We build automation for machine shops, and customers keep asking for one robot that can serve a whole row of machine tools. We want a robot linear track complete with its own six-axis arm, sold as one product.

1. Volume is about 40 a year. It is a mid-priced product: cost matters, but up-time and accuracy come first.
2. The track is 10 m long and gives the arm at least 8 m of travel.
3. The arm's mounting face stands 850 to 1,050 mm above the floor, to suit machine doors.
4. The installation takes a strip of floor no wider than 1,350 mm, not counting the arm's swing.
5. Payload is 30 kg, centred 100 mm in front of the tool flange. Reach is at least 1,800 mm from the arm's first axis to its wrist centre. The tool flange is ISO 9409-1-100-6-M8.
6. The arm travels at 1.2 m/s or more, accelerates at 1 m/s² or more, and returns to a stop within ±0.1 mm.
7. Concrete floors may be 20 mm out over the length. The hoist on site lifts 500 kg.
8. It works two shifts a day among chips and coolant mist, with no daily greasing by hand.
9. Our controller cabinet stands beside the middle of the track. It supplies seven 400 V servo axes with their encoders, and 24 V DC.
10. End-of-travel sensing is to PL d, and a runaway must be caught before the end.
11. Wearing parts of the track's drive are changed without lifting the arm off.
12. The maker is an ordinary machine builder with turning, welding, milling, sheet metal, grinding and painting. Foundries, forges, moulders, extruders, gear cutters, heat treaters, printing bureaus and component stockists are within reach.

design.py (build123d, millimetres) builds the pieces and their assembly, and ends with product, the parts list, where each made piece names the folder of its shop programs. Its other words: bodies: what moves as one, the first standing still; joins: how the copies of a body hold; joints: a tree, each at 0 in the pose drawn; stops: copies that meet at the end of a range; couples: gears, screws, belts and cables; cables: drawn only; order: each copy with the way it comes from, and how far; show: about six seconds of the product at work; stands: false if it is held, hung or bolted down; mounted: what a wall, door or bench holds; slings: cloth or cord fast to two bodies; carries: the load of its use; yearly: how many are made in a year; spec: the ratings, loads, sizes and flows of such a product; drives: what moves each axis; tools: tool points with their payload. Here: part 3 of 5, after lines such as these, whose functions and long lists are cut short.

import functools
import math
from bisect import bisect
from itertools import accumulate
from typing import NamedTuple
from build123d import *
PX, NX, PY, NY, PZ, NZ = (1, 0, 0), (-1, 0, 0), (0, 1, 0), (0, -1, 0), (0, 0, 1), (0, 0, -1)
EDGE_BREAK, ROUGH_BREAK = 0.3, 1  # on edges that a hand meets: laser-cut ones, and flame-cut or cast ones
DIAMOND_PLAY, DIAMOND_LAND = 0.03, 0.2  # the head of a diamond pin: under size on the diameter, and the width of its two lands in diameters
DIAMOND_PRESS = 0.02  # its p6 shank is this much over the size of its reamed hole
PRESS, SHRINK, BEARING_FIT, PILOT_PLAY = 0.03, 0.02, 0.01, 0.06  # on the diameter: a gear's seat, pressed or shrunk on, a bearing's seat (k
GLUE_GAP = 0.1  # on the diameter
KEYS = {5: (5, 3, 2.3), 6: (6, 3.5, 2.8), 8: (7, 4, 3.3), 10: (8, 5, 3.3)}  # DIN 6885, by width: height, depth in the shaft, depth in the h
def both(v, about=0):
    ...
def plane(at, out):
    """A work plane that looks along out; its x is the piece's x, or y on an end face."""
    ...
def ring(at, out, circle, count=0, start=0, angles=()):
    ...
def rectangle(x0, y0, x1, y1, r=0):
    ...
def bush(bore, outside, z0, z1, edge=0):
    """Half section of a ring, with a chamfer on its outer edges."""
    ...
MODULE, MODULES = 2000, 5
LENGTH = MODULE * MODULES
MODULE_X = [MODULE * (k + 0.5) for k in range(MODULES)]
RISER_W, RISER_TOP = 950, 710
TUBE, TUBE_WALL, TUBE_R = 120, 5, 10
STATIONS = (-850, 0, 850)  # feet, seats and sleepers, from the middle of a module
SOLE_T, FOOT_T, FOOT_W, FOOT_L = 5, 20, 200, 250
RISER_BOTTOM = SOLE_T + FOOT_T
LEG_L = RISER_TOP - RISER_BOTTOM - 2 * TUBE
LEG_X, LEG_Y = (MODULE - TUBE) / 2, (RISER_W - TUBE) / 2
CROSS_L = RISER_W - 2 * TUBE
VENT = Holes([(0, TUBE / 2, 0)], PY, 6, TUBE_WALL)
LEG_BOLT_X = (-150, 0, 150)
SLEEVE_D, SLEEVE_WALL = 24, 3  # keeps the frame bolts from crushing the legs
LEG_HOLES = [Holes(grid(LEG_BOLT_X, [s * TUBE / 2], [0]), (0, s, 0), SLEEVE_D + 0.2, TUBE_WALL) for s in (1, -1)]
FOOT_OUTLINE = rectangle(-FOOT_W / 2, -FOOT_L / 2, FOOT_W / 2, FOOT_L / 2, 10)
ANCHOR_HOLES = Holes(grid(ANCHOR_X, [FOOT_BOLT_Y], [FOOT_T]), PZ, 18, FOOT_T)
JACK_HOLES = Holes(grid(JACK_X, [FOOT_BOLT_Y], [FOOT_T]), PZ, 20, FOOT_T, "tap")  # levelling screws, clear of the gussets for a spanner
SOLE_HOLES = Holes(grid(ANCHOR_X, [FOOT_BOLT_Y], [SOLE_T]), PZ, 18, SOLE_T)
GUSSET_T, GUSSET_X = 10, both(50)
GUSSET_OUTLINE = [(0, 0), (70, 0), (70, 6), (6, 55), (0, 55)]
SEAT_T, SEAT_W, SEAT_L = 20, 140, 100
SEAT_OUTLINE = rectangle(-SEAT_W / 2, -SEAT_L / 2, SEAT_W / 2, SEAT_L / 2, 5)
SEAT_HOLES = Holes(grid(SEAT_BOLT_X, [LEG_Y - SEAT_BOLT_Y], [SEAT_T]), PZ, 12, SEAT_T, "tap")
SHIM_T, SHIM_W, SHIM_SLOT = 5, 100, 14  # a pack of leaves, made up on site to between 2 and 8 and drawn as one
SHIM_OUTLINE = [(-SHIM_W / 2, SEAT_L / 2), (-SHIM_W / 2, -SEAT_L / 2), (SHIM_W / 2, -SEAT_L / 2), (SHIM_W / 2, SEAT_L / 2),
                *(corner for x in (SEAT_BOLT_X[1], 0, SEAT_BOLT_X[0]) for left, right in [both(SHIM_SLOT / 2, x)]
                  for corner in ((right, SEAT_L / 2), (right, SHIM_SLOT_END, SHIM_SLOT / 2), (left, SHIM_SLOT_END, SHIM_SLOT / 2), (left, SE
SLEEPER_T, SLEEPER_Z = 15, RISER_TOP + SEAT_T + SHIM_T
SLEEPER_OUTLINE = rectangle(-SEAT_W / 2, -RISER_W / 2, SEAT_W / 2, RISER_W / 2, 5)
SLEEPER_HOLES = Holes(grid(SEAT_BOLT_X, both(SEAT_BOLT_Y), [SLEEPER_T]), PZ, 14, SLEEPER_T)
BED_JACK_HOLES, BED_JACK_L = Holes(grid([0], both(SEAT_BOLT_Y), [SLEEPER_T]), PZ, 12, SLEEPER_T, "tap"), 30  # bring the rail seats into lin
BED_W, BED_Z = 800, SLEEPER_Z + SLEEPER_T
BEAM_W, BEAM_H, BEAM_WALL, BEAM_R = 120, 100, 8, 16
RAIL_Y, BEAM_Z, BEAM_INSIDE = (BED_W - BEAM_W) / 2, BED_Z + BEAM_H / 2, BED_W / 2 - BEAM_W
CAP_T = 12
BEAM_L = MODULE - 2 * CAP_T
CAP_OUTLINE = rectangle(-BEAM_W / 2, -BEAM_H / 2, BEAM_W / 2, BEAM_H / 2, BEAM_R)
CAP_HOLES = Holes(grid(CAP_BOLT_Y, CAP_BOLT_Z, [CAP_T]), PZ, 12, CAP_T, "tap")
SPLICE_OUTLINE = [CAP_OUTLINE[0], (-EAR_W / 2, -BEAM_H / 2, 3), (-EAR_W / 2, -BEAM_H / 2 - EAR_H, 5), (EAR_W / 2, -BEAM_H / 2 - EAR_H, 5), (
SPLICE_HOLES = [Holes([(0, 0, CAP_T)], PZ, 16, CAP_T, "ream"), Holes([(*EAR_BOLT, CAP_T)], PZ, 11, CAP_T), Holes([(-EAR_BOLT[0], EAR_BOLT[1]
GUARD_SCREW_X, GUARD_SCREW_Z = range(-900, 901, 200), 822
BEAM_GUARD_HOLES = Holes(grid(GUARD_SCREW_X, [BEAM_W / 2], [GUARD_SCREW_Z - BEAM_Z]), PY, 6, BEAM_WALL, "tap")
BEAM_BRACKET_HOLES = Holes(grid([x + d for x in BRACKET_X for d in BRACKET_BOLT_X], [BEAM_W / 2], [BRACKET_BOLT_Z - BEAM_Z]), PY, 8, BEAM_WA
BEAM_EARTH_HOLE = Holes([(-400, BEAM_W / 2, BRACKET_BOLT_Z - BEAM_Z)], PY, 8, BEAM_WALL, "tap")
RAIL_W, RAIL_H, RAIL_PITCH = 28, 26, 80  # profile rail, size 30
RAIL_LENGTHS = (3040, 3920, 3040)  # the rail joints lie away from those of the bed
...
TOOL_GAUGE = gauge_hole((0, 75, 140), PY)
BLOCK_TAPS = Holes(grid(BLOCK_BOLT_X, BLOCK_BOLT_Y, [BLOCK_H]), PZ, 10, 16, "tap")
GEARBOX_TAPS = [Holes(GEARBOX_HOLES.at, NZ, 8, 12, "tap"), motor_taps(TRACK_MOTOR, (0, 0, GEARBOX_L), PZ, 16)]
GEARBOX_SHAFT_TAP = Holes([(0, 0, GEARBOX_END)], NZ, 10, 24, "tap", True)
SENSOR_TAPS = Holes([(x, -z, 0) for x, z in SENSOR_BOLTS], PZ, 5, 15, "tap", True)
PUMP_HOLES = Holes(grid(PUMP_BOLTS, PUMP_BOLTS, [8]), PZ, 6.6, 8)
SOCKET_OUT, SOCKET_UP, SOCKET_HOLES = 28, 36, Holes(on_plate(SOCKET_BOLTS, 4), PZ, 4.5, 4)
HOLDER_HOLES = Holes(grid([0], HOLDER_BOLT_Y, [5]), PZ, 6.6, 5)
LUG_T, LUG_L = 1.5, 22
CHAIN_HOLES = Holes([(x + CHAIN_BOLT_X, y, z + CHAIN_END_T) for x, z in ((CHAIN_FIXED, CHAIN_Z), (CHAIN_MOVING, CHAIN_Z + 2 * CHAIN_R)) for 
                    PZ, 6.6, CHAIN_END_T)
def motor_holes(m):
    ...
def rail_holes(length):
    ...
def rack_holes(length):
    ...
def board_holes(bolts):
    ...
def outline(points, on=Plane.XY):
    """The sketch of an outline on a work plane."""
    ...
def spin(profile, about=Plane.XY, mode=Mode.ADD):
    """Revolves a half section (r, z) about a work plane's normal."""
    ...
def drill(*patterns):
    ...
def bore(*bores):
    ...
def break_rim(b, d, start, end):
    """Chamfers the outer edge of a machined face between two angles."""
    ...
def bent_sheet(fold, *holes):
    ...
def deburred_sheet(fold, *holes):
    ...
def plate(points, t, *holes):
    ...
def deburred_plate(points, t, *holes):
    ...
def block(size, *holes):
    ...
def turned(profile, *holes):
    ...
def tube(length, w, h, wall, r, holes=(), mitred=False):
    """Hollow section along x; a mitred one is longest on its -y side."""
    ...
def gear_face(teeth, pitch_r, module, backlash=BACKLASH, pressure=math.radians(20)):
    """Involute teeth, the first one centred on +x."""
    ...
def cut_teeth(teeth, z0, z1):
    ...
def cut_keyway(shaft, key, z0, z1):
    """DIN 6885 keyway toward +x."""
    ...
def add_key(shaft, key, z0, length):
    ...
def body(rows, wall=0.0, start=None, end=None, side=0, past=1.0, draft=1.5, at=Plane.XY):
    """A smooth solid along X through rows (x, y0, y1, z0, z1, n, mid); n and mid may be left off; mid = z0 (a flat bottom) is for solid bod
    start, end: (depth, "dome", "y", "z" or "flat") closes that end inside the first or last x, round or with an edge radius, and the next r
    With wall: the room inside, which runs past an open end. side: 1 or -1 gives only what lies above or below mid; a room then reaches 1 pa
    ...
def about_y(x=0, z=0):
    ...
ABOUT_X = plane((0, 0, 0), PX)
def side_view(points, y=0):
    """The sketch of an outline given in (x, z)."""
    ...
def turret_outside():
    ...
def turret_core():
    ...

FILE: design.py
def make_turret():
    with BuildPart() as turret:
        add(turret_outside())
        add(turret_core(), mode=Mode.SUBTRACT)
        bore(TURRET_SEAT, TUBE_SEAT, TOWER_SEAT, J1_BEARING_SEAT, LEDGE_SEAT, J2_FACE, J2_MOTOR_SEAT)
        break_rim(J2_FACE, BARREL_RIM, *BARREL_RIM_ANGLES)
        drill(TURRET_CASE_TAPS, TURRET_CLAMP_HOLES, TURRET_FILLER, TOWER_TAPS, J2_MOTOR_TAPS, J2_CARRIER_HOLES)
        drill(J2_PORTS, *J2_BUFFER_TAPS, LEDGE_TAPS, TURRET_LIFTING_HOLE, TURRET_GAUGE, BARREL_GAUGE)
    return turret.part


def level(rows):
    return [(*row, 0) for row in rows]


def stop_pad(end, foot=0):
    """The pad of the lower arm that lies flat on a buffer at this end of J2's range, from foot outward."""
    seat, side = J2_BUFFER_TAPS[end], 1 - 2 * end
    link = Pos(J2_X, 0, J2_Z) * Rot(0, J2_RANGE[end] - side * STOP_SPARE - 90, 0)
    face = Plane(link.inverse() * plane(seat.at[0], seat.out).offset(J2_BUFFER[1]).location)
    with BuildPart() as pad:
        spin([(0, foot), (PAD_D / 2, foot), (PAD_D / 2 - 3.5, 190), (0, 190)], plane((face.origin.X, face.origin.Y, 0), (0, 0, side)))
        split(bisect_by=face, keep=Keep.TOP)
    return pad.part


@functools.cache
def lower_arm_outside():
    with BuildPart() as skin:
        add(body(level(LINK_ROWS), start=(8, "dome"), end=(8, "dome")))
        spin(SHOULDER_HUB, about_y())
        spin(ELBOW_HUB, about_y(LINK_L))
        add([stop_pad(0), stop_pad(1)])
        for reach in both(J3_PIN_RIB_L / 2):
            extrude(outline(J3_PIN_RIB), reach, taper=1.5)
    return skin.part


@functools.cache
def lower_arm_core():
    with BuildPart() as core:
        add(body(level(LINK_ROWS[LINK_ROOM_ROWS]), LINK_WALL, past=0))
        spin(ELBOW_BOSS, about_y(LINK_L), Mode.SUBTRACT)
        add([stop_pad(0, PAD_FOOT), stop_pad(1, PAD_FOOT)], mode=Mode.SUBTRACT)
        for x, _, z in J3_PIN_HOLES.at:
            spin(bush(0, STOP_SLEEVE[0], -196, J3_CASE_Y, 4), about_y(x, z), Mode.SUBTRACT)
        spin(OUTLET_BOSS, plane(LINK_OUTLET.at[0], LINK_OUTLET.out), Mode.SUBTRACT)
        spin(SHOULDER_ROOM, about_y())
        spin(ELBOW_ROOM, about_y(LINK_L))
    return core.part


def make_lower_arm():
    with BuildPart() as link:
        add(lower_arm_outside())
        add(lower_arm_core(), mode=Mode.SUBTRACT)
        bore(SHOULDER_SEAT, ELBOW_SEAT, *J3_PIN_SEATS)
        drill(SHOULDER_TAPS, ELBOW_TAPS, LINK_INLET, LINK_OUTLET, J3_PIN_HOLES, LINK_BLANKS, *LINK_GAUGES)
    return link.part


def stop_dog(mode=Mode.ADD):
    x, _, z = ring(FOREARM_HUB.at, PY, 2 * J3_STOP_R, angles=[-DOG_ANGLE])[0]
    spin([(0, DOG_END), (DOG_D / 2 - 0.3, DOG_END, 2), (DOG_D / 2 + 1.5, -55), (0, -55)], about_y(x, z), mode)


@functools.cache
def forearm_outside():
    elbow = about_y(0, -ELBOW_OFFSET)
    with BuildPart() as skin:
        add(body(level(FOREARM_ROWS), at=FOREARM_PLANE))
        spin(ELBOW_BARREL, elbow)
        for reach in ELBOW_WEB_Y:
            extrude(side_view(ELBOW_WEB), reach, taper=DRAFT)
        extrude(side_view(SPLITTER_FIN), SPLITTER_AT[1], taper=DRAFT)
        stop_dog()
    return skin.part


@functools.cache
def forearm_cores():
    x0, x1 = FOREARM_ROOM_X
    rows = [(x0, *FOREARM_ROWS[1][1:]), *FOREARM_ROWS[2:-2], (x1, *FOREARM_ROWS[-2][1:])]
    with BuildPart() as long_core:
        add(body(level(rows), FOREARM_WALL, past=0, at=FOREARM_PLANE))
        extrude(outline(GEAR_ROOM, Plane.YZ.offset(GEAR_ROOM_END)), REAR_X - GEAR_ROOM_END - 50)
        for way in FOREARM_WAYS:
            spin(way, ABOUT_X)
        stop_dog(Mode.SUBTRACT)
    with BuildPart() as elbow_core:
        spin(MOTOR_RECESS, about_y(0, -ELBOW_OFFSET))
    return long_core.part, elbow_core.part


def make_forearm():
    with BuildPart() as forearm:
        add(forearm_outside())
        add(forearm_cores(), mode=Mode.SUBTRACT)
        extrude(outline(rectangle(-110, -63, 110, 80), Plane.YZ.offset(REAR_X)), -3 * STOCK, mode=Mode.SUBTRACT)
        bore(FOREARM_REAR, FOREARM_NOSE, FOREARM_HUB, J3_MOTOR_SEAT)
        drill(J3_MOTOR_TAPS, J3_CARRIER_HOLES, FOREARM_NOSE_TAPS, FOREARM_REAR_TAPS, FOREARM_REAR_PINS, FOREARM_CLAMP_HOLES, SPLITTER_TAPS, FOREARM_EARTH_HOLE)
        drill(J3_DOWEL_HOLES, J3_PORT_BORES, J3_PORTS, *FOREARM_GAUGES)
    return forearm.part


def teardrop(big, x, small):
    """A large round at the origin and a small one at x behind it, joined by tangents."""
    lean = math.asin((big - small) / -x)
    nose, tail = big * math.tan(math.pi / 4 + lean / 2), small * math.tan(math.pi / 4 - lean / 2)
    return [(big, -nose, big), (big, nose, big), (x - small, tail, small), (x - small, -tail, small)]


@functools.cache
def wrist_outside():
    y0, y1 = LOBE_Y
    ridge = [(y0 - 2, 0), (y0 + 1, LOBE_R + 2), (y1 + 2, LOBE_R + 2), (y1 + 5, 0), (y1 + 2, -LOBE_R - 2), (y0 + 1, -LOBE_R - 2)]
    with BuildPart() as skin:
        extrude(outline(teardrop(LOBE_R, CROSS_X, LOBE_TAIL_R), about_y().offset(y0 - 5)), y1 - y0 + 12)
        extrude(outline(ridge, Plane.YZ), 200, both=True, mode=Mode.INTERSECT)
        spin(NECK, ABOUT_X)
        add(body(level(BRIDGE_ROWS), start=(10, "dome"), end=(4, "dome")))
    return skin.part


@functools.cache
def wrist_core():
    with BuildPart() as core:
        spin(NECK_ROOM, ABOUT_X)
        spin(CROSS_ROOM, about_y(CROSS_X - 1))
    return core.part


def make_wrist():
    with BuildPart() as wrist:
        add(wrist_outside())
        add(wrist_core(), mode=Mode.SUBTRACT)
        extrude(outline(rectangle(-200, -100, 100, 100), about_y().offset(LOBE_Y[1])), 10, mode=Mode.SUBTRACT)
        bore(NECK_SEAT, CROSS_SEAT, J5_SEAT)
        drill(WRIST_CABLE_HOLE, WRIST_SCREW_HOLES, WRIST_PIN_HOLES, J5_CASE_TAPS, LOBE_TAPS, RETAINER_TAPS, ROLLER_TAP, SHELF_TAPS, *WRIST_PORTS, *WRIST_GAUGES)
    return wrist.part


@functools.cache
def hand_outside():
    with BuildPart() as skin:
        spin(HAND_BARREL, about_y())
        spin(HAND_SNOUT, ABOUT_X)
    return skin.part


@functools.cache
def hand_core():
    with BuildPart() as core:
        spin(HAND_ROOM, about_y())
        extrude(outline(HAND_WAY, Plane.YZ), HAND_FRONT + 50)
    return core.part


def make_hand():
    with BuildPart() as hand:
        add(hand_outside())
        add(hand_core(), mode=Mode.SUBTRACT)
        bore(HAND_FACE, HAND_SEAT, HAND_MOUTH)
        drill(HAND_SCREW_HOLES, HAND_TAPS, HAND_CAP_TAPS, *HAND_GAUGES)
    return hand.part


# ================= Risers and bed =================

def make_long_tube():
    return tube(MODULE, TUBE, TUBE, TUBE_WALL, TUBE_R, mitred=True)


def make_end_tube():
    return tube(RISER_W, TUBE, TUBE, TUBE_WALL, TUBE_R, [VENT], mitred=True)


def make_cross_tube():
    return tube(CROSS_L, TUBE, TUBE, TUBE_WALL, TUBE_R, [VENT])


def make_end_leg():
    return tube(LEG_L, TUBE, TUBE, TUBE_WALL, TUBE_R, LEG_HOLES)


def make_leg_sleeve():
    return turned(bush(SLEEVE_D - 2 * SLEEVE_WALL, SLEEVE_D, -TUBE / 2, TUBE / 2))


def make_middle_leg():
    return tube(LEG_L, TUBE, TUBE, TUBE_WALL, TUBE_R, [VENT])


def make_foot():
    return deburred_plate(FOOT_OUTLINE, FOOT_T, ANCHOR_HOLES, JACK_HOLES)


def make_sole_plate():
    return plate(FOOT_OUTLINE, SOLE_T, SOLE_HOLES)


def make_gusset():
    return plate(GUSSET_OUTLINE, GUSSET_T)


def make_seat():
    return plate(SEAT_OUTLINE, SEAT_T, SEAT_HOLES)


def make_shim():
    return plate(SHIM_OUTLINE, SHIM_T)


def make_sleeper():
    return deburred_plate(SLEEPER_OUTLINE, SLEEPER_T, SLEEPER_HOLES, BED_JACK_HOLES)

def make_near_beam():
    return tube(BEAM_L, BEAM_W, BEAM_H, BEAM_WALL, BEAM_R, [BEAM_GUARD_HOLES])


def make_far_beam():
    return tube(BEAM_L, BEAM_W, BEAM_H, BEAM_WALL, BEAM_R, [BEAM_GUARD_HOLES, BEAM_BRACKET_HOLES, BEAM_EARTH_HOLE])


def make_beam_cap():
    return plate(CAP_OUTLINE, CAP_T, CAP_HOLES)


def make_splice_cap():
    return plate(SPLICE_OUTLINE, CAP_T, *SPLICE_HOLES)


def make_rail_pad():
    """The rail lies on it, against the shoulder."""
    with BuildPart() as pad:
        Box(MODULE, PAD_W, PAD_T + SHOULDER_H, align=(Align.CENTER, Align.CENTER, Align.MIN))
        extrude(outline(rectangle(-PAD_W, PAD_T, RAIL_W / 2, PAD_STOCK), Plane.YZ), MODULE, both=True, mode=Mode.SUBTRACT)
        drill(PAD_HOLES)
    return pad.part


def make_rack_seat():
    with BuildPart() as seat:
        Box(MODULE, RACK_SEAT_W, PAD_STOCK, align=(Align.CENTER, Align.MIN, Align.MIN))
        extrude(outline(rectangle(RACK_BACK, PAD_T, RACK_SEAT_W, PAD_STOCK), Plane.YZ), MODULE, both=True, mode=Mode.SUBTRACT)
        drill(*RACK_SEAT_HOLES)
    return seat.part


def make_rib():
    return plate(RIB_OUTLINE, RIB_T)


def make_deck():
    return bent_sheet(DECK, SERVICE_HOLE)


def make_guard():
    return deburred_sheet(GUARD, GUARD_HOLES)


def make_end_plate():
    return deburred_plate(END_OUTLINE, END_T, END_BOLT_HOLES, *END_TAPS)


def make_flag():
    return deburred_sheet(FLAG, FLAG_HOLES)


# ================= Carriage and what the chain needs =================

def make_carriage_plate():
    with BuildPart() as carriage:
        with BuildSketch():
            add(outline(CARRIAGE_OUTLINE))
            add(outline(DRIVE_OPENING), mode=Mode.SUBTRACT)
            for at, d in (HOSE_HOLE, CABLE_HOLE):
                with Locations(at):
                    Circle(d / 2, mode=Mode.SUBTRACT)
        extrude(amount=CARRIAGE_T)
        for s in (1, -1):
            extrude(outline(rectangle(s * REBATE_Y, REBATE_Z, s * CARRIAGE_W, CARRIAGE_T), Plane.YZ), CARRIAGE_L, both=True, mode=Mode.SUBTRACT)
        (underside,), rebates, (top,) = carriage.faces().filter_by(Axis.Z).group_by(Axis.Z)
        chamfer([*underside.outer_wire().edges(), *rebates.edges().filter_by(lambda edge: abs(edge.center().Y) > REBATE_Y + ROUGH_BREAK),
                 *top.edges().filter_by(lambda edge: not edge.is_closed)], ROUGH_BREAK)
        for width, depth in ((SLOT_W, CARRIAGE_T), (SLOT_HEAD_W, SLOT_SINK)):
            with BuildSketch(Plane.XY.offset(CARRIAGE_T)):
                with Locations([p[:2] for p in SLOT_AT]):
                    SlotCenterToCenter(MESH_TRAVEL, width, rotation=90)
            extrude(amount=-depth, mode=Mode.SUBTRACT)
        drill(*CARRIAGE_TOP_HOLES, *CARRIAGE_UNDER_HOLES, LIFTING_HOLES)
    return carriage.part


def make_drive_plate():
    with BuildPart() as hanger:
        extrude(outline(DRIVE_PLATE_OUTLINE), DRIVE_PLATE_T)
        bore(DRIVE_PILOT)
        drill(GEARBOX_HOLES, DRIVE_POST_HOLES, FELT_HOLE)
    return hanger.part


def make_drive_post():
    return block((POST_T, POST_W, POST_H), *POST_HOLES)


def make_push_block():
    return block(PUSH_BLOCK, PUSH_BOLT_HOLES, PUSH_SCREW_HOLE)


def make_stop_block():
    return block(STOP_BLOCK, STOP_HOLES)


def make_end_washer():
    return turned(END_WASHER)


def make_switch_bracket():
    with BuildPart() as bracket:
        add(bent_sheet(SWITCH_BRACKET, *SWITCH_HOLES))
        for slot in SWITCH_SLOTS:
            extrude(outline(slot), -SWITCH_BRACKET.t, PZ, mode=Mode.SUBTRACT)
    return bracket.part


def make_tow_arm():
    return bent_sheet(TOW_ARM, *TOW_HOLES)


def make_junction_box():
    return bent_sheet(BOX, BOX_MOUNT_HOLES, BOX_NUT_HOLES, BOX_STANDOFF_HOLES, BOX_GLAND_HOLES)


def make_box_lid():
    return bent_sheet(BOX_LID, LID_HOLES)


def circuit_board(size, bolts, *holes):
    return plate(rectangle(-size[0] / 2, -size[1] / 2, size[0] / 2, size[1] / 2), BOARD_T, board_holes(bolts), *holes)


def make_signal_board():
    return circuit_board(IO_BOARD, IO_BOARD_BOLTS)


def make_backup_board():
    return circuit_board(BACKUP_BOARD, BACKUP_BOLTS, CELL_HOLDER_PEGS)


def make_tray():
    return deburred_sheet(TRAY, TRAY_HOLES, *TRAY_ROLLER_HOLES)


def make_tray_bracket():
    return bent_sheet(TRAY_BRACKET, *TRAY_BRACKET_HOLES)


def make_feed_panel():
    with BuildPart() as panel:
        add(bent_sheet(FEED_PANEL, *FEED_HOLES))
        extrude(side_view(FEED_WINDOW, FEED_PANEL.line[1][0]), -FEED_PANEL.t, mode=Mode.SUBTRACT)
    return panel.part


def make_support_bar():
    with BuildPart() as bar:
        extrude(outline(rectangle(0, -BAR_H / 2, BAR_T, BAR_H / 2), Plane.YZ.offset(BAR_X[0])), BAR_X[1] - BAR_X[0])
        drill(*BAR_HOLES)
    return bar.part


def make_chain_support():
    return bent_sheet(SUPPORT, *SUPPORT_HOLES)


# ================= Gears, shafts and covers of the arm =================

def make_j1_wheel():
    with BuildPart() as wheel:
        spin(J1_WHEEL)
        cut_teeth(J1_WHEEL_TEETH, 0, J1_GEAR_W)
        drill(J1_WHEEL_HOLES)
    return wheel.part


def make_j1_pinion():
    with BuildPart() as pinion:
        spin(J1_PINION)
        cut_teeth(J1_PINION_TEETH, 0, J1_PINION_W)
        cut_keyway(J1_MOTOR.shaft, J1_MOTOR.key, 0, J1_PINION_L)
        drill(J1_PINION_SCREW)
    return pinion.part


def make_wrist_pinion():
    """One piece for J4 and J5: turned end for end, its teeth stand in the other wheel's plane."""
    with BuildPart() as pinion:
        spin(SPUR)
        cut_teeth(SPUR_TEETH, SPUR_HUB, SPUR_HUB + SPUR_W)
        cut_keyway(WRIST_MOTOR.shaft, WRIST_MOTOR.key, 0, SPUR_L)
        drill(SPUR_SCREW)
    return pinion.part


def wrist_wheel(profile, *holes):
    with BuildPart() as wheel:
        spin(profile)
        cut_teeth(WHEEL_TEETH, 0, WHEEL_W)
        drill(*holes)
    return wheel.part


def make_j4_wheel():
    return wrist_wheel(J4_WHEEL)


def make_j5_wheel():
    return wrist_wheel(J5_WHEEL, J5_PULLER_HOLES)


def make_j4_shaft():
    return turned(J4_SHAFT)


def make_j5_shaft():
    return turned(J5_SHAFT)


def make_cross_key():
    height, sunk, _ = KEYS[CROSS_KEY]
    with BuildPart() as key:
        with BuildSketch(plane((HUB_BORE / 2 - sunk, 0, CROSS_KEY_Y), PX)):
            SlotOverall(CROSS_KEY_L, CROSS_KEY, rotation=90)
        extrude(amount=height)
    return key.part


def make_cross_shaft():
    with BuildPart() as shaft:
        spin(CROSS_SHAFT)
        add(make_cross_key(), mode=Mode.SUBTRACT)
    return shaft.part


def make_guide_tube():
    return turned(GUIDE_TUBE)


def make_cable_tube():
    return turned(CABLE_TUBE)


def make_motor_adapter():
    return turned(ADAPTER, *ADAPTER_HOLES)


def make_tool_flange():
    return turned(TOOL_FLANGE, *TOOL_HOLES, TOOL_GAUGE)


def make_gear_cover():
    with BuildPart() as cover:
        extrude(outline(COVER_OUTLINE), COVER_T)
        bore(*COVER_BORES)
        drill(*COVER_HOLES, COVER_FILLER)
    return cover.part


def make_bearing_retainer():
    return plate(RETAINER_OUTLINE, RETAINER_T, *RETAINER_HOLES)


def make_plug_plate():
    return plate(PLUG_PLATE_OUTLINE, PLUG_PLATE_T, *PLUG_PLATE_HOLES)


def make_hand_cap():
    return turned(HAND_CAP, HAND_CAP_HOLES)


def make_lead_guard():
    """A shelf for the loop of the J6 lead, and a sleeve that takes it through J5."""
    with BuildPart() as guard:
        with BuildSketch(Plane.XY.offset(SHELF_Y)):
            add(outline(teardrop(SHELF_R, -60, 14)))
            Circle(SHELF_SLEEVE[1][0], mode=Mode.SUBTRACT)
        extrude(amount=SHELF_T)
        spin(SHELF_SLEEVE)
        extrude(outline(SHELF_POST, Plane.XY.offset(LOBE_Y[1])), SHELF_HOLES.depth)
        drill(SHELF_HOLES)
    return guard.part


def make_belt_cover():
    """A dome over the belt and the loop of the J6 lead."""
    def dome(less):
        top = BELT_COVER_ROWS[-1][0]
        return Solid.make_loft([outline(teardrop(big - less, x, small - less), Plane.XY.offset(z - less * (z / top) ** 2)).outer_wire() for z, big, x, small in BELT_COVER_ROWS])

    with BuildPart() as room:
        add(dome(COVER_WALL))
        with Locations(LOBE_BOLTS):
            Cylinder(COVER_BOSS_R, 200, mode=Mode.SUBTRACT)
    with BuildPart() as cover:
        add(dome(0))
        add(room.part, mode=Mode.SUBTRACT)
        drill(BELT_COVER_HOLES)
    return cover.part


# ================= Bought parts, to their catalogue sizes =================

CAP_HEAD = {3: 5.5, 4: 7, 5: 8.5, 6: 10, 8: 13, 10: 16, 12: 18, 16: 24, 20: 30}
HEX_KEY = {3: 2.5, 4: 3, 5: 4, 6: 5, 8: 6, 10: 8, 12: 10, 16: 14, 20: 17}
SPANNER = {6: 10, 10: 16, 12: 18, 16: 24, 20: 30}
RAIL_HALF = [(14, 0), (14, 7), (10, 11), (10, 15), (14, 19), (14, 23.5), (11.5, 26)]


def hexagon(flats, z0, z1, mode=Mode.ADD):
    corners = [p[:2] for p in ring((0, 0, 0), PZ, flats / math.cos(math.radians(30)), 6)]
    extrude(outline(corners, Plane.XY.offset(z0)), z1 - z0, mode=mode)


def make_screw(standard, d, length):
    r, tip = d / 2, min(0.6, 0.12 * d)
    shank = [(0, -length), (r - tip, -length), (r, tip - length)]
    head, top, key = {
        "ISO4762": lambda: ([(r, 0), (CAP_HEAD[d] / 2, 0), (CAP_HEAD[d] / 2, 0.9 * d), (CAP_HEAD[d] / 2 - 0.1 * d, d)], d, HEX_KEY[d]),
        "ISO7380": lambda: ([(r, 0), (0.875 * d, 0), (0.875 * d, 0.12 * d), (0.7 * d, 0.38 * d), (0.42 * d, 0.55 * d)], 0.55 * d, 0.62 * d),
        "ISO10642": lambda: ([(r, -0.62 * d), (1.12 * d, 0)], 0, 0.62 * d),
        "ISO4026": lambda: ([(r, 0)], 0, d / 2),
        "ISO4017": lambda: ([(r, 0)], 0, 0)}[standard]()
    with BuildPart() as screw:
        spin([*shank, *head, (0, top)])
        if key:
            hexagon(key, top - 0.45 * d, top, Mode.SUBTRACT)
        else:
            hexagon(SPANNER[d], 0, 0.63 * d)
    return screw.part


def make_nut(d, height):
    with BuildPart() as nut:
        hexagon(SPANNER[d], 0, height)
        spin(bush(0, d, 0, height), mode=Mode.SUBTRACT)
    return nut.part


def make_ring(bore_d, outside, height):
    return turned(bush(bore_d, outside, 0, height))


def make_pin(d, length):
    return turned(bush(0, d, 0, length, d / 10))


def make_diamond_pin(d, length, shank):
    """Its head is relieved along x, and bears only on two lands across it."""
    head, seat, land = d - DIAMOND_PLAY, d + DIAMOND_PRESS, DIAMOND_LAND * d
    flank = math.tan(math.radians(30))
    apex = math.sqrt(head ** 2 - land ** 2) / 2 + land / 2 / flank
    with BuildPart() as pin:
        add(make_pin(head, length))
        extrude(outline([(apex * flank, 0), (0, apex), (-apex * flank, 0), (0, -apex)]), length, mode=Mode.INTERSECT)
        spin([(0, 0), (0.4 * d, 0), (seat / 2, d / 10), (seat / 2, shank), (0, shank)])
    return pin.part


def make_clinch_nut():
    return turned([(2, -0.9), (2.7, -0.9), (2.7, 0), (3.95, 0), (3.95, 2), (2, 2)])


def make_grommet(hole, way, length, rim, head=2):
    """Stands in its hole below z = 0; a plug has no way through it."""
    return turned([(way / 2, -length), (hole / 2 - 0.5, -length), (hole / 2, 1 - length), (hole / 2, 0), (hole / 2 + rim, 0), (hole / 2 + rim, head), (way / 2, head)])


def make_cable_holder(way):
    with BuildPart() as holder:
        add(block((16, 60, HOLDER_HOLES.depth)))
        extrude(outline([(-16, 0), (16, 0), (16, HOLDER_Z + 16, 15), (-16, HOLDER_Z + 16, 15)], Plane.YZ), 8, both=True)
        spin(bush(0, way, -8, 8), plane((0, 0, HOLDER_Z), PX), Mode.SUBTRACT)
        drill(HOLDER_HOLES)
    return holder.part


def make_earth_lug():
    with BuildPart() as lug:
        spin(bush(0, 15, 0, LUG_T))
        extrude(outline(rectangle(0, -3, 12, 3)), LUG_T)
        spin(bush(0, 6, 10, LUG_L), plane((0, 0, 3.5), PX))
        spin(bush(0, 8.4, 0, LUG_T), mode=Mode.SUBTRACT)
    return lug.part


def make_gland():
    with BuildPart() as gland:
        spin([(3.5, -8), (6, -8), (6, 5.5), (8.3, 5.5), (8.3, 16), (6, 22), (3.5, 22)])
        hexagon(15, 0, 3.5)
        spin(bush(0, 7, 0, 4), mode=Mode.SUBTRACT)
    return gland.part


def make_anchor():
    """Washer, nut and the stud as far down as the floor."""
    with BuildPart() as anchor:
        spin([(0, -RISER_BOTTOM), (8, -RISER_BOTTOM), (8, 0), (15, 0), (15, 3), (8, 3), (8, 23), (7, 24), (0, 24)])
        hexagon(SPANNER[16], 3, 17)
    return anchor.part


def make_buffer(d, length, thread, stud):
    return turned([(0, -stud), (thread / 2, -stud), (thread / 2, 0), (d / 2, 0), (d / 2, length, d / 6), (0, length)])


def make_absorber():
    """A hydraulic buffer: threaded body with its lock nut, piston rod and head."""
    r = BUFFER_D / 2
    return turned([(0, -BUFFER_STUD), (r, -BUFFER_STUD), (r, 0), (28.5, 0), (28.5, 9.5), (r, 9.5), (r, 130), (10, 130),
                   (10, 205), (21, 205), (21, BUFFER_L), (0, BUFFER_L)])


def make_eye_bolt():
    with BuildPart() as eye:
        spin([(0, -27), (8, -27), (8, 0), (17.5, 0), (17.5, 5), (10, 12), (0, 12)])
        with Locations((0, 0, 32.5)):
            Torus(24.5, 7, rotation=(0, 90, 0))
    return eye.part


def rail_section(gap=0):
    half = [(y + gap, z + gap * (z > 20)) for y, z in RAIL_HALF]
    return [*half, *[(-y, z) for y, z in half[::-1]]]


def make_rail(length):
    with BuildPart() as rail:
        extrude(outline(rail_section(), Plane.YZ), length)
        extrude(outline(rectangle(-TAPE_W / 2, RAIL_H - TAPE_T, TAPE_W / 2, RAIL_H), Plane.YZ), length, mode=Mode.SUBTRACT)
        drill(rail_holes(length))
    return rail.part


def make_guide_block():
    with BuildPart() as guide:
        extrude(outline(rectangle(-30, BLOCK_CLEAR, 30, BLOCK_H - 2, 2), Plane.YZ), BLOCK_L / 2, both=True)
        extrude(outline(rectangle(-BLOCK_W / 2, BLOCK_H - BLOCK_TAPS.depth, BLOCK_W / 2, BLOCK_H), Plane.YZ), 35, both=True)
        spin(bush(0, 8, BLOCK_L / 2, BLOCK_L / 2 + 12, 1), plane((0, 0, 33), PX))
        extrude(outline(rail_section(0.03), Plane.YZ), BLOCK_L, both=True, mode=Mode.SUBTRACT)
        drill(BLOCK_TAPS)
    return guide.part


def make_rack(length):
    slope = math.tan(math.radians(20)) / math.cos(HELIX)
    root, tip = RACK_LINE - 1.25 * RACK_MODULE, RACK_LINE + RACK_MODULE
    half = lambda y: RACK_TOOTH / 4 + BACKLASH / 4 + (y - RACK_LINE) * slope
    skew = RACK_H * math.tan(HELIX)
    edge = [(x + s * half(y) - skew / 2, y) for x in range(-RACK_TOOTH, length + 2 * RACK_TOOTH, RACK_TOOTH) for s, y in ((-1, tip), (-1, root), (1, root), (1, tip))]
    with BuildPart() as rack:
        extrude(outline([(edge[0][0], 0), *edge, (edge[-1][0], 0)]), math.hypot(skew, RACK_H), (skew, 0, RACK_H))
        Box(length, tip + 1, RACK_H, align=Align.MIN, mode=Mode.INTERSECT)
        drill(*rack_holes(length))
    return rack.part


def helical(teeth, width, hand, backlash):
    """Teeth to the rack's pitch and helix, about z = 0, where the first one is centred on +x."""
    r = teeth * RACK_TOOTH / (2 * math.pi)
    twist = hand * math.degrees(width * math.tan(HELIX) / r)
    face = gear_face(teeth, r, RACK_MODULE, backlash, math.atan(math.tan(math.radians(20)) / math.cos(HELIX)))
    return Solid.extrude_linear_with_rotation(Pos(0, 0, -width / 2) * Rot(0, 0, -twist / 2) * face, (0, 0, 0), (0, 0, width), twist)


def make_pinion():
    with BuildPart() as pinion:
        add(helical(PINION_TEETH, PINION_W, 1, BACKLASH / 2))
        spin(bush(0, 50, 0, PINION_HUB))
        spin(bush(0, GEARBOX_SHAFT, -PINION_W, PINION_HUB), mode=Mode.SUBTRACT)
        cut_keyway(GEARBOX_SHAFT, GEARBOX_KEY, -PINION_W, PINION_HUB)
    return pinion.part


def make_felt_gear():
    top = DRIVE_Z - DRIVE_PLATE_T - PINION_Z - 0.2
    with BuildPart() as felt:
        add(helical(FELT_TEETH, FELT_W, -1, 0.3))
        spin(bush(0, 20, 0, top))
        spin(bush(0, 12.1, -FELT_W, top), mode=Mode.SUBTRACT)
    return felt.part


def make_felt_axle():
    end = DRIVE_Z - DRIVE_PLATE_T - PINION_Z + FELT_W / 2 + 0.2
    with BuildPart() as axle:
        spin([(0, -12), (4, -12), (4, 0), (6, 0), (6, end), (10, end), (10, end + 6), (0, end + 6)])
        hexagon(6, end + 2, end + 6, Mode.SUBTRACT)
    return axle.part


def square(side, corner):
    return rectangle(-side / 2, -side / 2, side / 2, side / 2, corner)

def make_gearbox_case():
    with BuildPart() as case:
        spin(with_play([(0, -12), (54, -12), (55, -11), (55, 60), (48, 66), (48, GEARBOX_L), (0, GEARBOX_L)], [110]))
        extrude(outline(square(115, 8)), 12)
        extrude(outline(square(TRACK_MOTOR.frame, 12), Plane.XY.offset(GEARBOX_L)), -24)
        spin([(0, -12), (20.05, -12), (20.05, 9.9), (42, 9.9), (42, 45.1), (25.05, 45.1), (25.05, 75.1), (20.05, 75.1),
              (20.05, GEARBOX_L - 5), (55, GEARBOX_L - 5), (55, GEARBOX_L), (0, GEARBOX_L)], mode=Mode.SUBTRACT)
        drill(*GEARBOX_TAPS)
    return case.part


def make_gearbox_output():
    shoulder, r = PINION_Z + PINION_HUB - DRIVE_Z, GEARBOX_SHAFT / 2
    with BuildPart() as output:
        spin([(0, GEARBOX_END), (r - 0.5, GEARBOX_END), (r, GEARBOX_END + 1), (r, shoulder), (20, shoulder), (20, 10), (41, 10), (41, 45), (0, 45)])
        add_key(GEARBOX_SHAFT, GEARBOX_KEY, GEARBOX_END + 4, 32)
        drill(GEARBOX_SHAFT_TAP)
    return output.part


def make_gearbox_input():
    floor, r = GEARBOX_L - TRACK_MOTOR.reach - 2, TRACK_MOTOR.shaft / 2
    with BuildPart() as hub:
        spin([(0, 45.1), (25, 45.1), (25, 75), (20, 75), (20, GEARBOX_L - 6), (r, GEARBOX_L - 6), (r, floor), (0, floor)])
        cut_keyway(TRACK_MOTOR.shaft, TRACK_MOTOR.key, floor, GEARBOX_L)
    return hub.part


def rotor_section(m, gap):
    r, core = m.shaft / 2 + gap, 0.25 * m.frame + gap
    return [(0, -m.reach), (r - 0.5, -m.reach), (r, 0.5 - m.reach), (r, m.flange + 4 - gap), (core, m.flange + 4 - gap), (core, 0.55 * m.length + gap), (0, 0.55 * m.length + gap)]


def motor_plug(m):
    """Where the hybrid cable meets the motor."""
    return (m.frame / 2 + (16 if m.frame > 60 else -5), 0, m.plug)


def make_motor_case(m):
    x, _, z = motor_plug(m)
    with BuildPart() as case:
        extrude(outline(square(m.frame, 0.09 * m.frame)), m.flange)
        with BuildSketch(Plane.XY.offset(m.flange)):
            add(outline(square(m.frame, 0.09 * m.frame)))
            with Locations([p[:2] for p in motor_holes(m).at]):
                Circle(0.145 * m.frame, mode=Mode.SUBTRACT)
        extrude(amount=0.74 * m.length - m.flange)
        extrude(outline(square(0.78 * m.frame, 0.26 * m.frame)), m.length)
        fillet(case.edges().group_by(Axis.Z)[-1], 0.04 * m.frame)
        spin(bush(0, m.pilot - PILOT_PLAY, -PILOT_L, 0, 0.5))
        spin(bush(0, 0.2 * m.frame, 0, x, 1), plane((0, 0, z), PX))
        spin(rotor_section(m, 0.05), mode=Mode.SUBTRACT)
        drill(motor_holes(m))
    return case.part


def make_motor_rotor(m):
    with BuildPart() as rotor:
        spin(rotor_section(m, 0))
        add_key(m.shaft, m.key, 3 - m.reach, m.reach - 13)
    return rotor.part


def with_play(profile, pilots):
    return [(r - PILOT_PLAY / 2 * (2 * r in pilots), z) for r, z in profile]


def make_reducer_case(unit):
    return turned(with_play(unit.case, unit.pilots), *unit.case_holes)


def make_reducer_output(unit):
    return turned(with_play(unit.output, unit.pilots), *unit.output_holes)


def make_reducer_input(unit, *holes):
    with BuildPart() as hub:
        spin(unit.input)
        if unit.key:
            cut_keyway(unit.key[0].shaft, unit.key[0].key, *unit.key[1:])
        drill(*holes)
    return hub.part


def make_bearing_ring(size, inner):
    bore_d, outside, width = size
    split_d = bore_d + 0.32 * (outside - bore_d)
    return turned(bush(bore_d, split_d, 0, width) if inner else bush(split_d + 0.06, outside, 0, width, 0.3))


def make_mitre_gear():
    """The apex of its pitch cone is the origin; a gap between two teeth is centred on +x."""
    cone = MITRE_R * math.sqrt(2)  # also the pitch radius of the spur gear whose teeth stand on the back cone
    base = cone * math.cos(math.radians(20))
    involute = lambda r: (a := math.acos(min(1, base / r))) and math.tan(a) - a
    half = lambda r: (math.pi * GEAR_MODULE + BACKLASH) / (4 * cone) + involute(r) - involute(cone)
    root, *flank = [(r * math.cos(half(r)) - cone, r * math.sin(half(r))) for r in (cone + k * GEAR_MODULE for k in (-1.25, -0.8, 0.2, 1.3))]

    def gap(share):
        heel = Plane((share * MITRE_R, 0, share * MITRE_R), (1, 0, -1), (1, 0, 1))
        sides = [[heel.from_local_coords((share * u, s * share * v, 0)) for u, v in (root, *flank)] for s in (1, -1)]
        return Wire([edge for p in sides for edge in (Edge.make_line(*p[:2]), Edge.make_three_point_arc(*p[1:]))] + [Edge.make_line(sides[0][k], sides[1][k]) for k in (0, -1)])

    with BuildPart() as gear:
        spin([(HUB_BORE / 2, 15), (15, 15), (16, 14), (21, 18.3), (21, 19), (17, 23), (14, 23), (14, MITRE_BACK), (HUB_BORE / 2, MITRE_BACK)])
        with PolarLocations(0, MITRE_TEETH):
            add(Solid.make_loft([gap(0.6), gap(1.1)], True), mode=Mode.SUBTRACT)
        drill(MITRE_SCREW)
    return gear.part


def make_pulley(bore_d, hub, set_screw, flanged=False, key=0):
    r = PULLEY_R - 0.6
    with BuildPart() as pulley:
        with BuildSketch(Plane.XY.offset(-0.5)):
            Circle(r)
            with PolarLocations(r - 0.5, PULLEY_TEETH):
                Circle(1.5, mode=Mode.SUBTRACT)
        extrude(amount=BELT_W + 1)
        for z in (-1.5, BELT_W + 0.5) * flanged:
            spin(bush(0, 2 * r + 5, z, z + 1))
        spin(bush(0, bore_d + 9, -hub, 0))
        spin(bush(0, bore_d, -hub, BELT_W + 2), mode=Mode.SUBTRACT)
        if key:
            cut_keyway(bore_d, key, -hub, BELT_W + 2)
        drill(set_screw)
    return pulley.part


def belt_edge(r):
    """The line at r from the pulleys' axes, with its dip under the tension roller."""
    end, high = r - CROSS_X / 2, r * math.tan(math.pi / 4 + BELT_SLOPE / 2)
    return [(-end, -r, r), (end, -r, r), (end, high, r), (0, high - end * math.tan(BELT_SLOPE), ROLLER_D / 2 + BELT_BACK - r), (-end, high, r)]


def make_belt():
    # Its teeth are left off
    with BuildPart() as belt:
        extrude(outline(belt_edge(BELT_BACK)), BELT_W)
        extrude(outline(belt_edge(BELT_INSIDE)), BELT_W, mode=Mode.SUBTRACT)
    return belt.part


def make_roller_hub():
    """Turned about its screw by the hexagon, it moves the roller across the belt."""
    with BuildPart() as hub:
        spin(bush(0, ROLLER_HUB, 0, ROLLER_H))
        hexagon(20, 0, 4)
        drill(ROLLER_HOLE)
    return hub.part


def make_roller():
    return turned(bush(ROLLER_HUB + 0.06, ROLLER_D, BELT_Y - LOBE_Y[1] - 1, BELT_Y - LOBE_Y[1] + BELT_W + 1, 0.5))


def make_sensor():
    with BuildPart() as sensor:
        Box(SENSOR, SENSOR, SENSOR, align=(Align.CENTER, Align.CENTER, Align.MAX))
        fillet(sensor.edges(), 2)
        spin(bush(0, 12, 0, SENSOR_PLUG, 1))
        drill(SENSOR_TAPS)
    return sensor.part


def make_pump():
    with BuildPart() as pump:
        extrude(outline(square(PUMP_W, 8)), PUMP_HOLES.depth)
        with BuildSketch():
            add(outline(square(PUMP_W, 8)))
            with Locations([p[:2] for p in PUMP_HOLES.at]):
                Circle(15, mode=Mode.SUBTRACT)
            with Locations((5, -PUMP_W / 2)):
                Rectangle(22, 24, mode=Mode.SUBTRACT)
        extrude(amount=PUMP_H - 14)
        spin([(0, 0), (50, 0), (50, PUMP_H, 5), (0, PUMP_H)])
        drill(PUMP_HOLES)
    return pump.part


def make_fitting(size, holes):
    """A moulded or die-cast block with ports, held by screws through its ends."""
    with BuildPart() as fitting:
        extrude(outline(rectangle(-size[0] / 2, -size[1] / 2, size[0] / 2, size[1] / 2, 4)), size[2])
        for x in both(size[0] / 2):
            extrude(outline(rectangle(x - 19, -size[1], x + 19, size[1]), Plane.XY.offset(holes.depth)), size[2], mode=Mode.SUBTRACT)
        drill(holes)
    return fitting.part


def make_base_socket():
    """With its angled plug."""
    with BuildPart() as socket:
        extrude(outline(square(44, 4)), SOCKET_HOLES.depth)
        spin(bush(0, 29, -16, SOCKET_OUT + 14, 1))
        spin(bush(0, 24, 0, SOCKET_UP, 1), plane((0, 0, SOCKET_OUT), PY))
        drill(SOCKET_HOLES)
    return socket.part


def make_wrist_socket():
    """With the angled plug of the J6 motor's lead."""
    d = WRIST_CABLE_HOLE.d - GLUE_GAP
    with BuildPart() as socket:
        spin(bush(0, d, -WRIST_SOCKET_IN, WRIST_SOCKET_UP + d / 2, 1))
        spin(bush(0, d + 2, 0, 2))
        spin(bush(0, d - 2, 0, WRIST_SOCKET_OUT, 1), plane((0, 0, WRIST_SOCKET_UP), PX))
    return socket.part


def make_idler_axle():
    return turned(bush(0, IDLER_AXLE, *both(IDLER_L / 2)), *IDLER_TAPS)


def make_idler():
    return turned(bush(IDLER_AXLE + 0.06, IDLER_D, *both(IDLER_L / 2 - 1), 2))


def chain_link(s):
    """The place at s along the chain's middle from its fixed end: x along it, z toward the inside of the loop."""
    low, turn = CHAIN_LOOP - CHAIN_FIXED, math.pi * CHAIN_R
    angle = min(max(s - low, 0), turn) / CHAIN_R
    centre = Pos(CHAIN_FIXED + min(s, low) - max(s - low - turn, 0), 0, CHAIN_Z + CHAIN_H / 2 + CHAIN_R)
    return centre * Rot(0, -math.degrees(angle), 0) * Pos(0, 0, -CHAIN_R)


def make_chain():
    length, h = 2 * CHAIN_LOOP - CHAIN_FIXED - CHAIN_MOVING + math.pi * CHAIN_R, CHAIN_H / 2
    top, tip = CHAIN_Z + 2 * CHAIN_R + CHAIN_H, CHAIN_LOOP + CHAIN_R
    band = [(CHAIN_FIXED, CHAIN_Z), (tip + h, CHAIN_Z, CHAIN_R + h), (tip + h, top, CHAIN_R + h), (CHAIN_MOVING, top), (CHAIN_MOVING, top - CHAIN_H),
            (tip - h, top - CHAIN_H, CHAIN_R - h), (tip - h, CHAIN_Z + CHAIN_H, CHAIN_R - h), (CHAIN_FIXED, CHAIN_Z + CHAIN_H)]
    links = [chain_link(length - CHAIN_END / 2 - k * CHAIN_PITCH) for k in range(int(length // CHAIN_PITCH))]
    with BuildPart() as chain:
        for y in (CHAIN_W / 2, CHAIN_SIDE - CHAIN_W / 2):
            extrude(outline(band, Plane.XZ.offset(-y)), CHAIN_SIDE)
        with Locations([link * Pos(CHAIN_PITCH / 2, 0, z) for link in links[1:] for z in both(h)]):
            Box(5, CHAIN_W + 2, 22, mode=Mode.SUBTRACT)
        with Locations([link * Pos(0, 0, z) for link in links[1:-1] for z in both(h - 7)]):
            Box(26, CHAIN_W - CHAIN_SIDE, 4)
        for x, z in ((CHAIN_FIXED, CHAIN_Z), (CHAIN_MOVING, top - CHAIN_H)):
            extrude(outline(rectangle(x, 1 - CHAIN_W / 2, x + CHAIN_END, CHAIN_W / 2 - 1), Plane.XY.offset(z)), CHAIN_END_T)
            with BuildSketch(Plane.YZ.offset(x + CHAIN_END).shift_origin((x + CHAIN_END, 0, z + h))):
                Rectangle(CHAIN_W - 2, CHAIN_H - 4)
                for y, d in CHAIN_CABLES.values():
                    with Locations((y, 0)):
                        Circle(d / 2 + 0.2, mode=Mode.SUBTRACT)
            extrude(amount=-12)
        drill(CHAIN_HOLES)
    return chain.part


# ================= Where the copies stand =================

def on(at, out):
    return plane(at, out).location


def seats(holes, *parents, lift=0):
    """Where the screws of these holes bear, on each of the parents."""
    sunk = holes.counterbore[1] if holes.counterbore else 0
    return [parent * on(p, holes.out) * Pos(0, 0, lift - sunk) for parent in parents for p in holes.at]


def spun(angle):
    return Rot(0, 0, angle)


def aimed(seat, other):
    """A seat turned about its own axis until its x points at the other."""
    toward = (seat.inverse() * other).position
    return seat * spun(math.degrees(math.atan2(toward.Y, toward.X)))


modules = [Pos(x, 0, 0) for x in MODULE_X]
sides = [m * spun(a) for m in modules for a in (0, 180)]  # the near side, and the far one turned round
ends = [Pos(0, 0, 0), Pos(LENGTH, 0, 0) * spun(180)]
levels, leg_z = (RISER_BOTTOM + TUBE / 2, RISER_TOP - TUBE / 2), (RISER_BOTTOM + RISER_TOP) / 2
upright = Rot(0, -90, 0)
feet = [s * Pos(x, -RISER_W / 2, SOLE_T) for s in sides for x in STATIONS]
frame_bolts = [on((MODULE * k, y, leg_z + z), PX) for k in range(1, MODULES) for y in both(LEG_Y) for z in LEG_BOLT_X]
sleepers = [m * Pos(x, 0, SLEEPER_Z) for m in modules for x in STATIONS]
riser_seats = [s * Pos(x, -LEG_Y, RISER_TOP) for s in sides for x in STATIONS]
caps = [m * Plane((s * BEAM_L / 2, y, BEAM_Z), (0, s, 0), (s, 0, 0)).location for m in modules for s in (-1, 1) for y in both(RAIL_Y)]
rails = [[Pos(sum(RAIL_LENGTHS[:k]), y, RAIL_Z) for y in both(RAIL_Y)] for k in range(len(RAIL_LENGTHS))]
decks = [m * Pos(0, 0, BED_Z) for m in modules]
racks = [Pos(x, RACK_Y, RACK_Z) for x in RACK_X]
far_guards, near_guards = ([m * spun(a) * Pos(0, BED_W / 2, 0) for m in modules] for a in (0, 180))
end_plates = [e * on((-END_T, 0, 0), PX) for e in ends]
flags = [e * Pos(0, -FLAG_Y, FLAG_Z) * spun(-90) for e in ends]
tray_brackets = [Pos(x, BED_W / 2, 0) for x in TRAY_BRACKET_X]
feed_panel = Pos(TRAY_BRACKET_X[0], CHAIN_Y, CHAIN_Z) * spun(-90)
feed_plug = feed_panel * on((0, FEED_PANEL.line[1][0], FEED_Z), PY)
chain_place = Pos(0, CHAIN_Y, 0)
support_bar = Pos(0, BAR_Y, GUARD_SCREW_Z)
supports = [Pos(x, CHAIN_Y, 0) for x in SUPPORT_X]
idlers = [on((x, CHAIN_Y, IDLER_Z), PY) for x in (*SUPPORT_X, TRAY_ROLLER_X)]

carriage = Pos(CARRIAGE_X, 0, CARRIAGE_Z)
drive = Pos(CARRIAGE_X + DRIVE_X, DRIVE_Y, DRIVE_Z)
drive_plate, track_motor = drive * Pos(0, 0, -DRIVE_PLATE_T), drive * Pos(0, 0, GEARBOX_L) * spun(90)
pinion_place = drive * Pos(0, 0, PINION_Z - DRIVE_Z) * spun(-90)
end_washer = pinion_place * on((0, 0, -PINION_W / 2), NZ)
push_blocks = [carriage * Pos(x, PUSH_Y, -PUSH_BLOCK[2]) for x in PUSH_X]
stop_blocks = [carriage * Pos(x, y, -STOP_BLOCK[2]) for x in both(STOP_X) for y in both(BUFFER_Y)]
switch_brackets = [carriage * Pos(x, y, 0) * spun(180 * (y > 0)) * Pos(0, SWITCH_BACK, 0) for x, y in SWITCH_AT]
switches = [b * on((0, -SWITCH_BRACKET.t, SWITCH_Z), PY) for b in switch_brackets]
pump = carriage * Pos(*PUMP_AT, CARRIAGE_T)
distributor = carriage * on((*DISTRIBUTOR_AT, 0), NZ)
tow_arm = Pos(TOW_X, 0, CARRIAGE_TOP)
box = tow_arm * Plane((0, TOW_Y, BOX_Z), PZ, PY).location
signal_board = box * Pos(0, 0, STANDOFF_H)

arm = carriage * ON_CARRIAGE
shoulder = arm * Pos(J2_X, 0, J2_Z) * upright
elbow = arm * Pos(J2_X, 0, J2_Z + LINK_L)
forearm = elbow * Rot(0, FOREARM_PITCH, 0) * Pos(0, 0, ELBOW_OFFSET)
wrist = forearm * Pos(FOREARM_L, 0, 0)
along_y, along_x = on((0, 0, 0), PY), on((0, 0, 0), PX)
plug_plate = arm * PLUG_FACE.location
sockets = [plug_plate * Pos(x, SOCKET_Y, PLUG_PLATE_T) for x in SOCKET_X]
backup_board = plug_plate * on((0, BACKUP_Y, PLUG_PLATE_T - STANDOFF_H), NZ)
j1_motor, j1_wheel = arm * Pos(TOWER_SEAT.at) * spun(180), arm * Pos(0, 0, J1_GEAR_Z)
j1_pinion = arm * Pos(J1_MOTOR_X, 0, J1_PINION_Z) * spun(180)
j2_case, j2_output = shoulder * along_y, arm * on((J2_X, 0, J2_Z), PY)
j2_motor = j2_output * Pos(0, 0, J2_MOTOR_Y) * spun(180)
j3_case, j3_output = elbow * along_y, forearm * on((0, 0, -ELBOW_OFFSET), PY)
j3_motor = j3_output * Pos(0, 0, J3_MOTOR_Y)
stop_sleeves = [*seats(J1_STOP_HOLE, arm), *seats(J3_PIN_HOLES, shoulder)]
harness_clamp = arm * Pos(LEDGE_SEAT.at) * spun(90)
j4_axis, j5_axis, j6_axis, cross_axis = forearm * along_x, wrist * along_y, wrist * along_x, wrist * on((CROSS_X, 0, 0), PY)
gear_cover = forearm * on((REAR_X, 0, 0), NX)
j4_flange, j5_flange = (gear_cover * Pos(y, 0, COVER_T) for y in both(WRIST_MOTOR_Y))
half_tooth = 180 / SPUR_TEETH
j4_pinion = forearm * on((SPUR_X + SPUR_L, -WRIST_MOTOR_Y, 0), NX) * spun(half_tooth)
j5_pinion = forearm * on((SPUR_X, WRIST_MOTOR_Y, 0), PX) * spun(half_tooth)
j6_flange = wrist * on((J6_MOTOR_X, 0, 0), NX)
splitter = forearm * on(SPLITTER_AT, NY)
retainer, belt_cover = cross_axis * Pos(0, 0, LOBE_Y[1]), j5_axis * Pos(0, 0, LOBE_Y[1])
mitre_gears = [wrist * on((CROSS_X, 0, 0), NX) * spun(180 / MITRE_TEETH), cross_axis]
cross_pulley, j5_pulley, roller = cross_axis * Pos(0, 0, BELT_Y), j5_axis * Pos(0, 0, BELT_Y), belt_cover * Pos(*ROLLER_AT)
hand_cap, wrist_socket = wrist * on(HAND_MOUTH.at, NY), seats(WRIST_CABLE_HOLE, wrist)[0]
wrist_bearings = [j4_axis * Pos(0, 0, J4_OUTPUT_X + 3), *(cross_axis * Pos(0, 0, y) for y in CROSS_BEARING_Y)]
far_beams = [m * Pos(0, RAIL_Y, BEAM_Z) for m in modules]
earth_lugs = [*seats(BEAM_EARTH_HOLE, far_beams[MODULES // 2]), arm * Pos(*BASE_EARTH_HOLES.at[1][:2], BASE_FLANGE) * spun(120),
              seats(FOREARM_EARTH_HOLE, forearm)[0] * spun(-90)]
cable_holders = [carriage * on((x, HOLDER_Y, 0), NZ) for x in HOLDER_X]
base_dowels = [arm * Pos(x, y, -BASE_DOWEL_SUNK) for x, y, _ in ARM_DOWELS]
cover_dowels = seats(FOREARM_REAR_PINS, forearm, lift=-COVER_DOWEL_SUNK)
tray_screws = seats(TRAY_BRACKET_HOLES[1], *tray_brackets[1:], lift=TRAY_T)

places = {
    "Long tube": [s * Pos(0, -LEG_Y, z) for s in sides for z in levels],
    "End tube": [s * Pos(LEG_X, 0, z) * spun(90) for s in sides for z in levels],
    "Cross tube": [m * Pos(0, 0, z) * spun(90) for m in modules for z in levels],
    "End leg": [s * Pos(x, -LEG_Y, leg_z) * spun(90) * upright for s in sides for x in both(LEG_X)],
    "Leg sleeve": [s * on((x, -LEG_Y, leg_z + z), PX) for s in sides for x in both(LEG_X) for z in LEG_BOLT_X],
    "Middle leg": [s * Pos(0, -LEG_Y, leg_z) * upright for s in sides],
    "Foot": feet, "Sole plate": [f * Pos(0, 0, -SOLE_T) for f in feet],
    "Foot gusset": [f * Plane((x + GUSSET_T / 2, 0, FOOT_T), NY, NX).location for f in feet for x in GUSSET_X],
    "Seat": riser_seats, "Shim": [s * Pos(0, 0, SEAT_T) for s in riser_seats],
    "Anchor": seats(ANCHOR_HOLES, *feet), "Levelling nut": seats(JACK_HOLES, *feet),
    "Frame washer": [b * on((0, 0, s * TUBE), (0, 0, s)) for b in frame_bolts for s in (1, -1)], "Frame nut": [b * on((0, 0, -TUBE - 3), NZ) for b in frame_bolts],
    "Sleeper": sleepers,
    "Near beam": [m * spun(180) * Pos(0, RAIL_Y, BEAM_Z) for m in modules], "Far beam": far_beams,
    "Beam cap": [*caps[:2], *caps[-2:]], "Splice cap": caps[2:-2],
    "Splice dowel": [on((MODULE * k - CAP_T, y, BEAM_Z), PX) for k in range(1, MODULES) for y in both(RAIL_Y)],
    "Bed gusset": [s * Plane((x + d + GUSSET_T / 2, -BED_W / 2, BED_Z), NY, NX).location for s in sides for x in STATIONS for d in GUSSET_X],
    "Rail pad": [s * Pos(0, -RAIL_Y, BED_Z + BEAM_H) for s in sides], "Rack seat": [m * Pos(0, -BEAM_INSIDE, BED_Z) for m in modules],
    "Rib": [m * on((x - RIB_T / 2, 0, BED_Z), PX) for m in modules for x in STATIONS], "Deck": decks, "Deck plug": seats(SERVICE_HOLE, *decks),
    "End rail": [*rails[0], *rails[2]], "Middle rail": rails[1], "Rail tape": [Pos(LENGTH / 2, y, RAIL_Z + RAIL_H - TAPE_T) for y in both(RAIL_Y)],
    "Rack": racks[:-1], "Half rack": racks[-1:],
    "Rack pin": [r * Pos(x, RACK_HOLE_Y, RACK_H - 45) for r in racks for x in (RACK_PIN_X, RACK_L - RACK_PIN_X) if (r.position.X + x) // MODULE == r.position.X // MODULE],
    "Near guard": near_guards, "Far guard": far_guards, "Sealing lip": [g * Pos(0, GUARD_T - LIP_W / 2, GUARD_TOP) for g in (*near_guards, *far_guards)],
    "End plate": end_plates, "Buffer": [e * on((0, y, BUFFER_Z), PX) for e in ends for y in both(BUFFER_Y)], "Flag": flags,
    "Tray bracket": tray_brackets, "Tray": [Pos(x, CHAIN_Y, TRAY_Z) for x in TRAY_MIDDLES], "Feed panel": [feed_panel],
    "Feed connector": [feed_plug], "Energy chain": [chain_place],
    "Chain nut": [s * on((0, 0, -CHAIN_END_T - TRAY_T), NZ) for s in seats(CHAIN_HOLES, chain_place)[:2]],
    "Support bar": [support_bar], "Chain support": supports, "Roller axle": idlers, "Support roller": idlers,

    "Guide block": [Pos(CARRIAGE_X + x, y, RAIL_Z) * spun(180 * (x > 0)) for x in BLOCK_X for y in both(RAIL_Y)], "Carriage plate": [carriage],
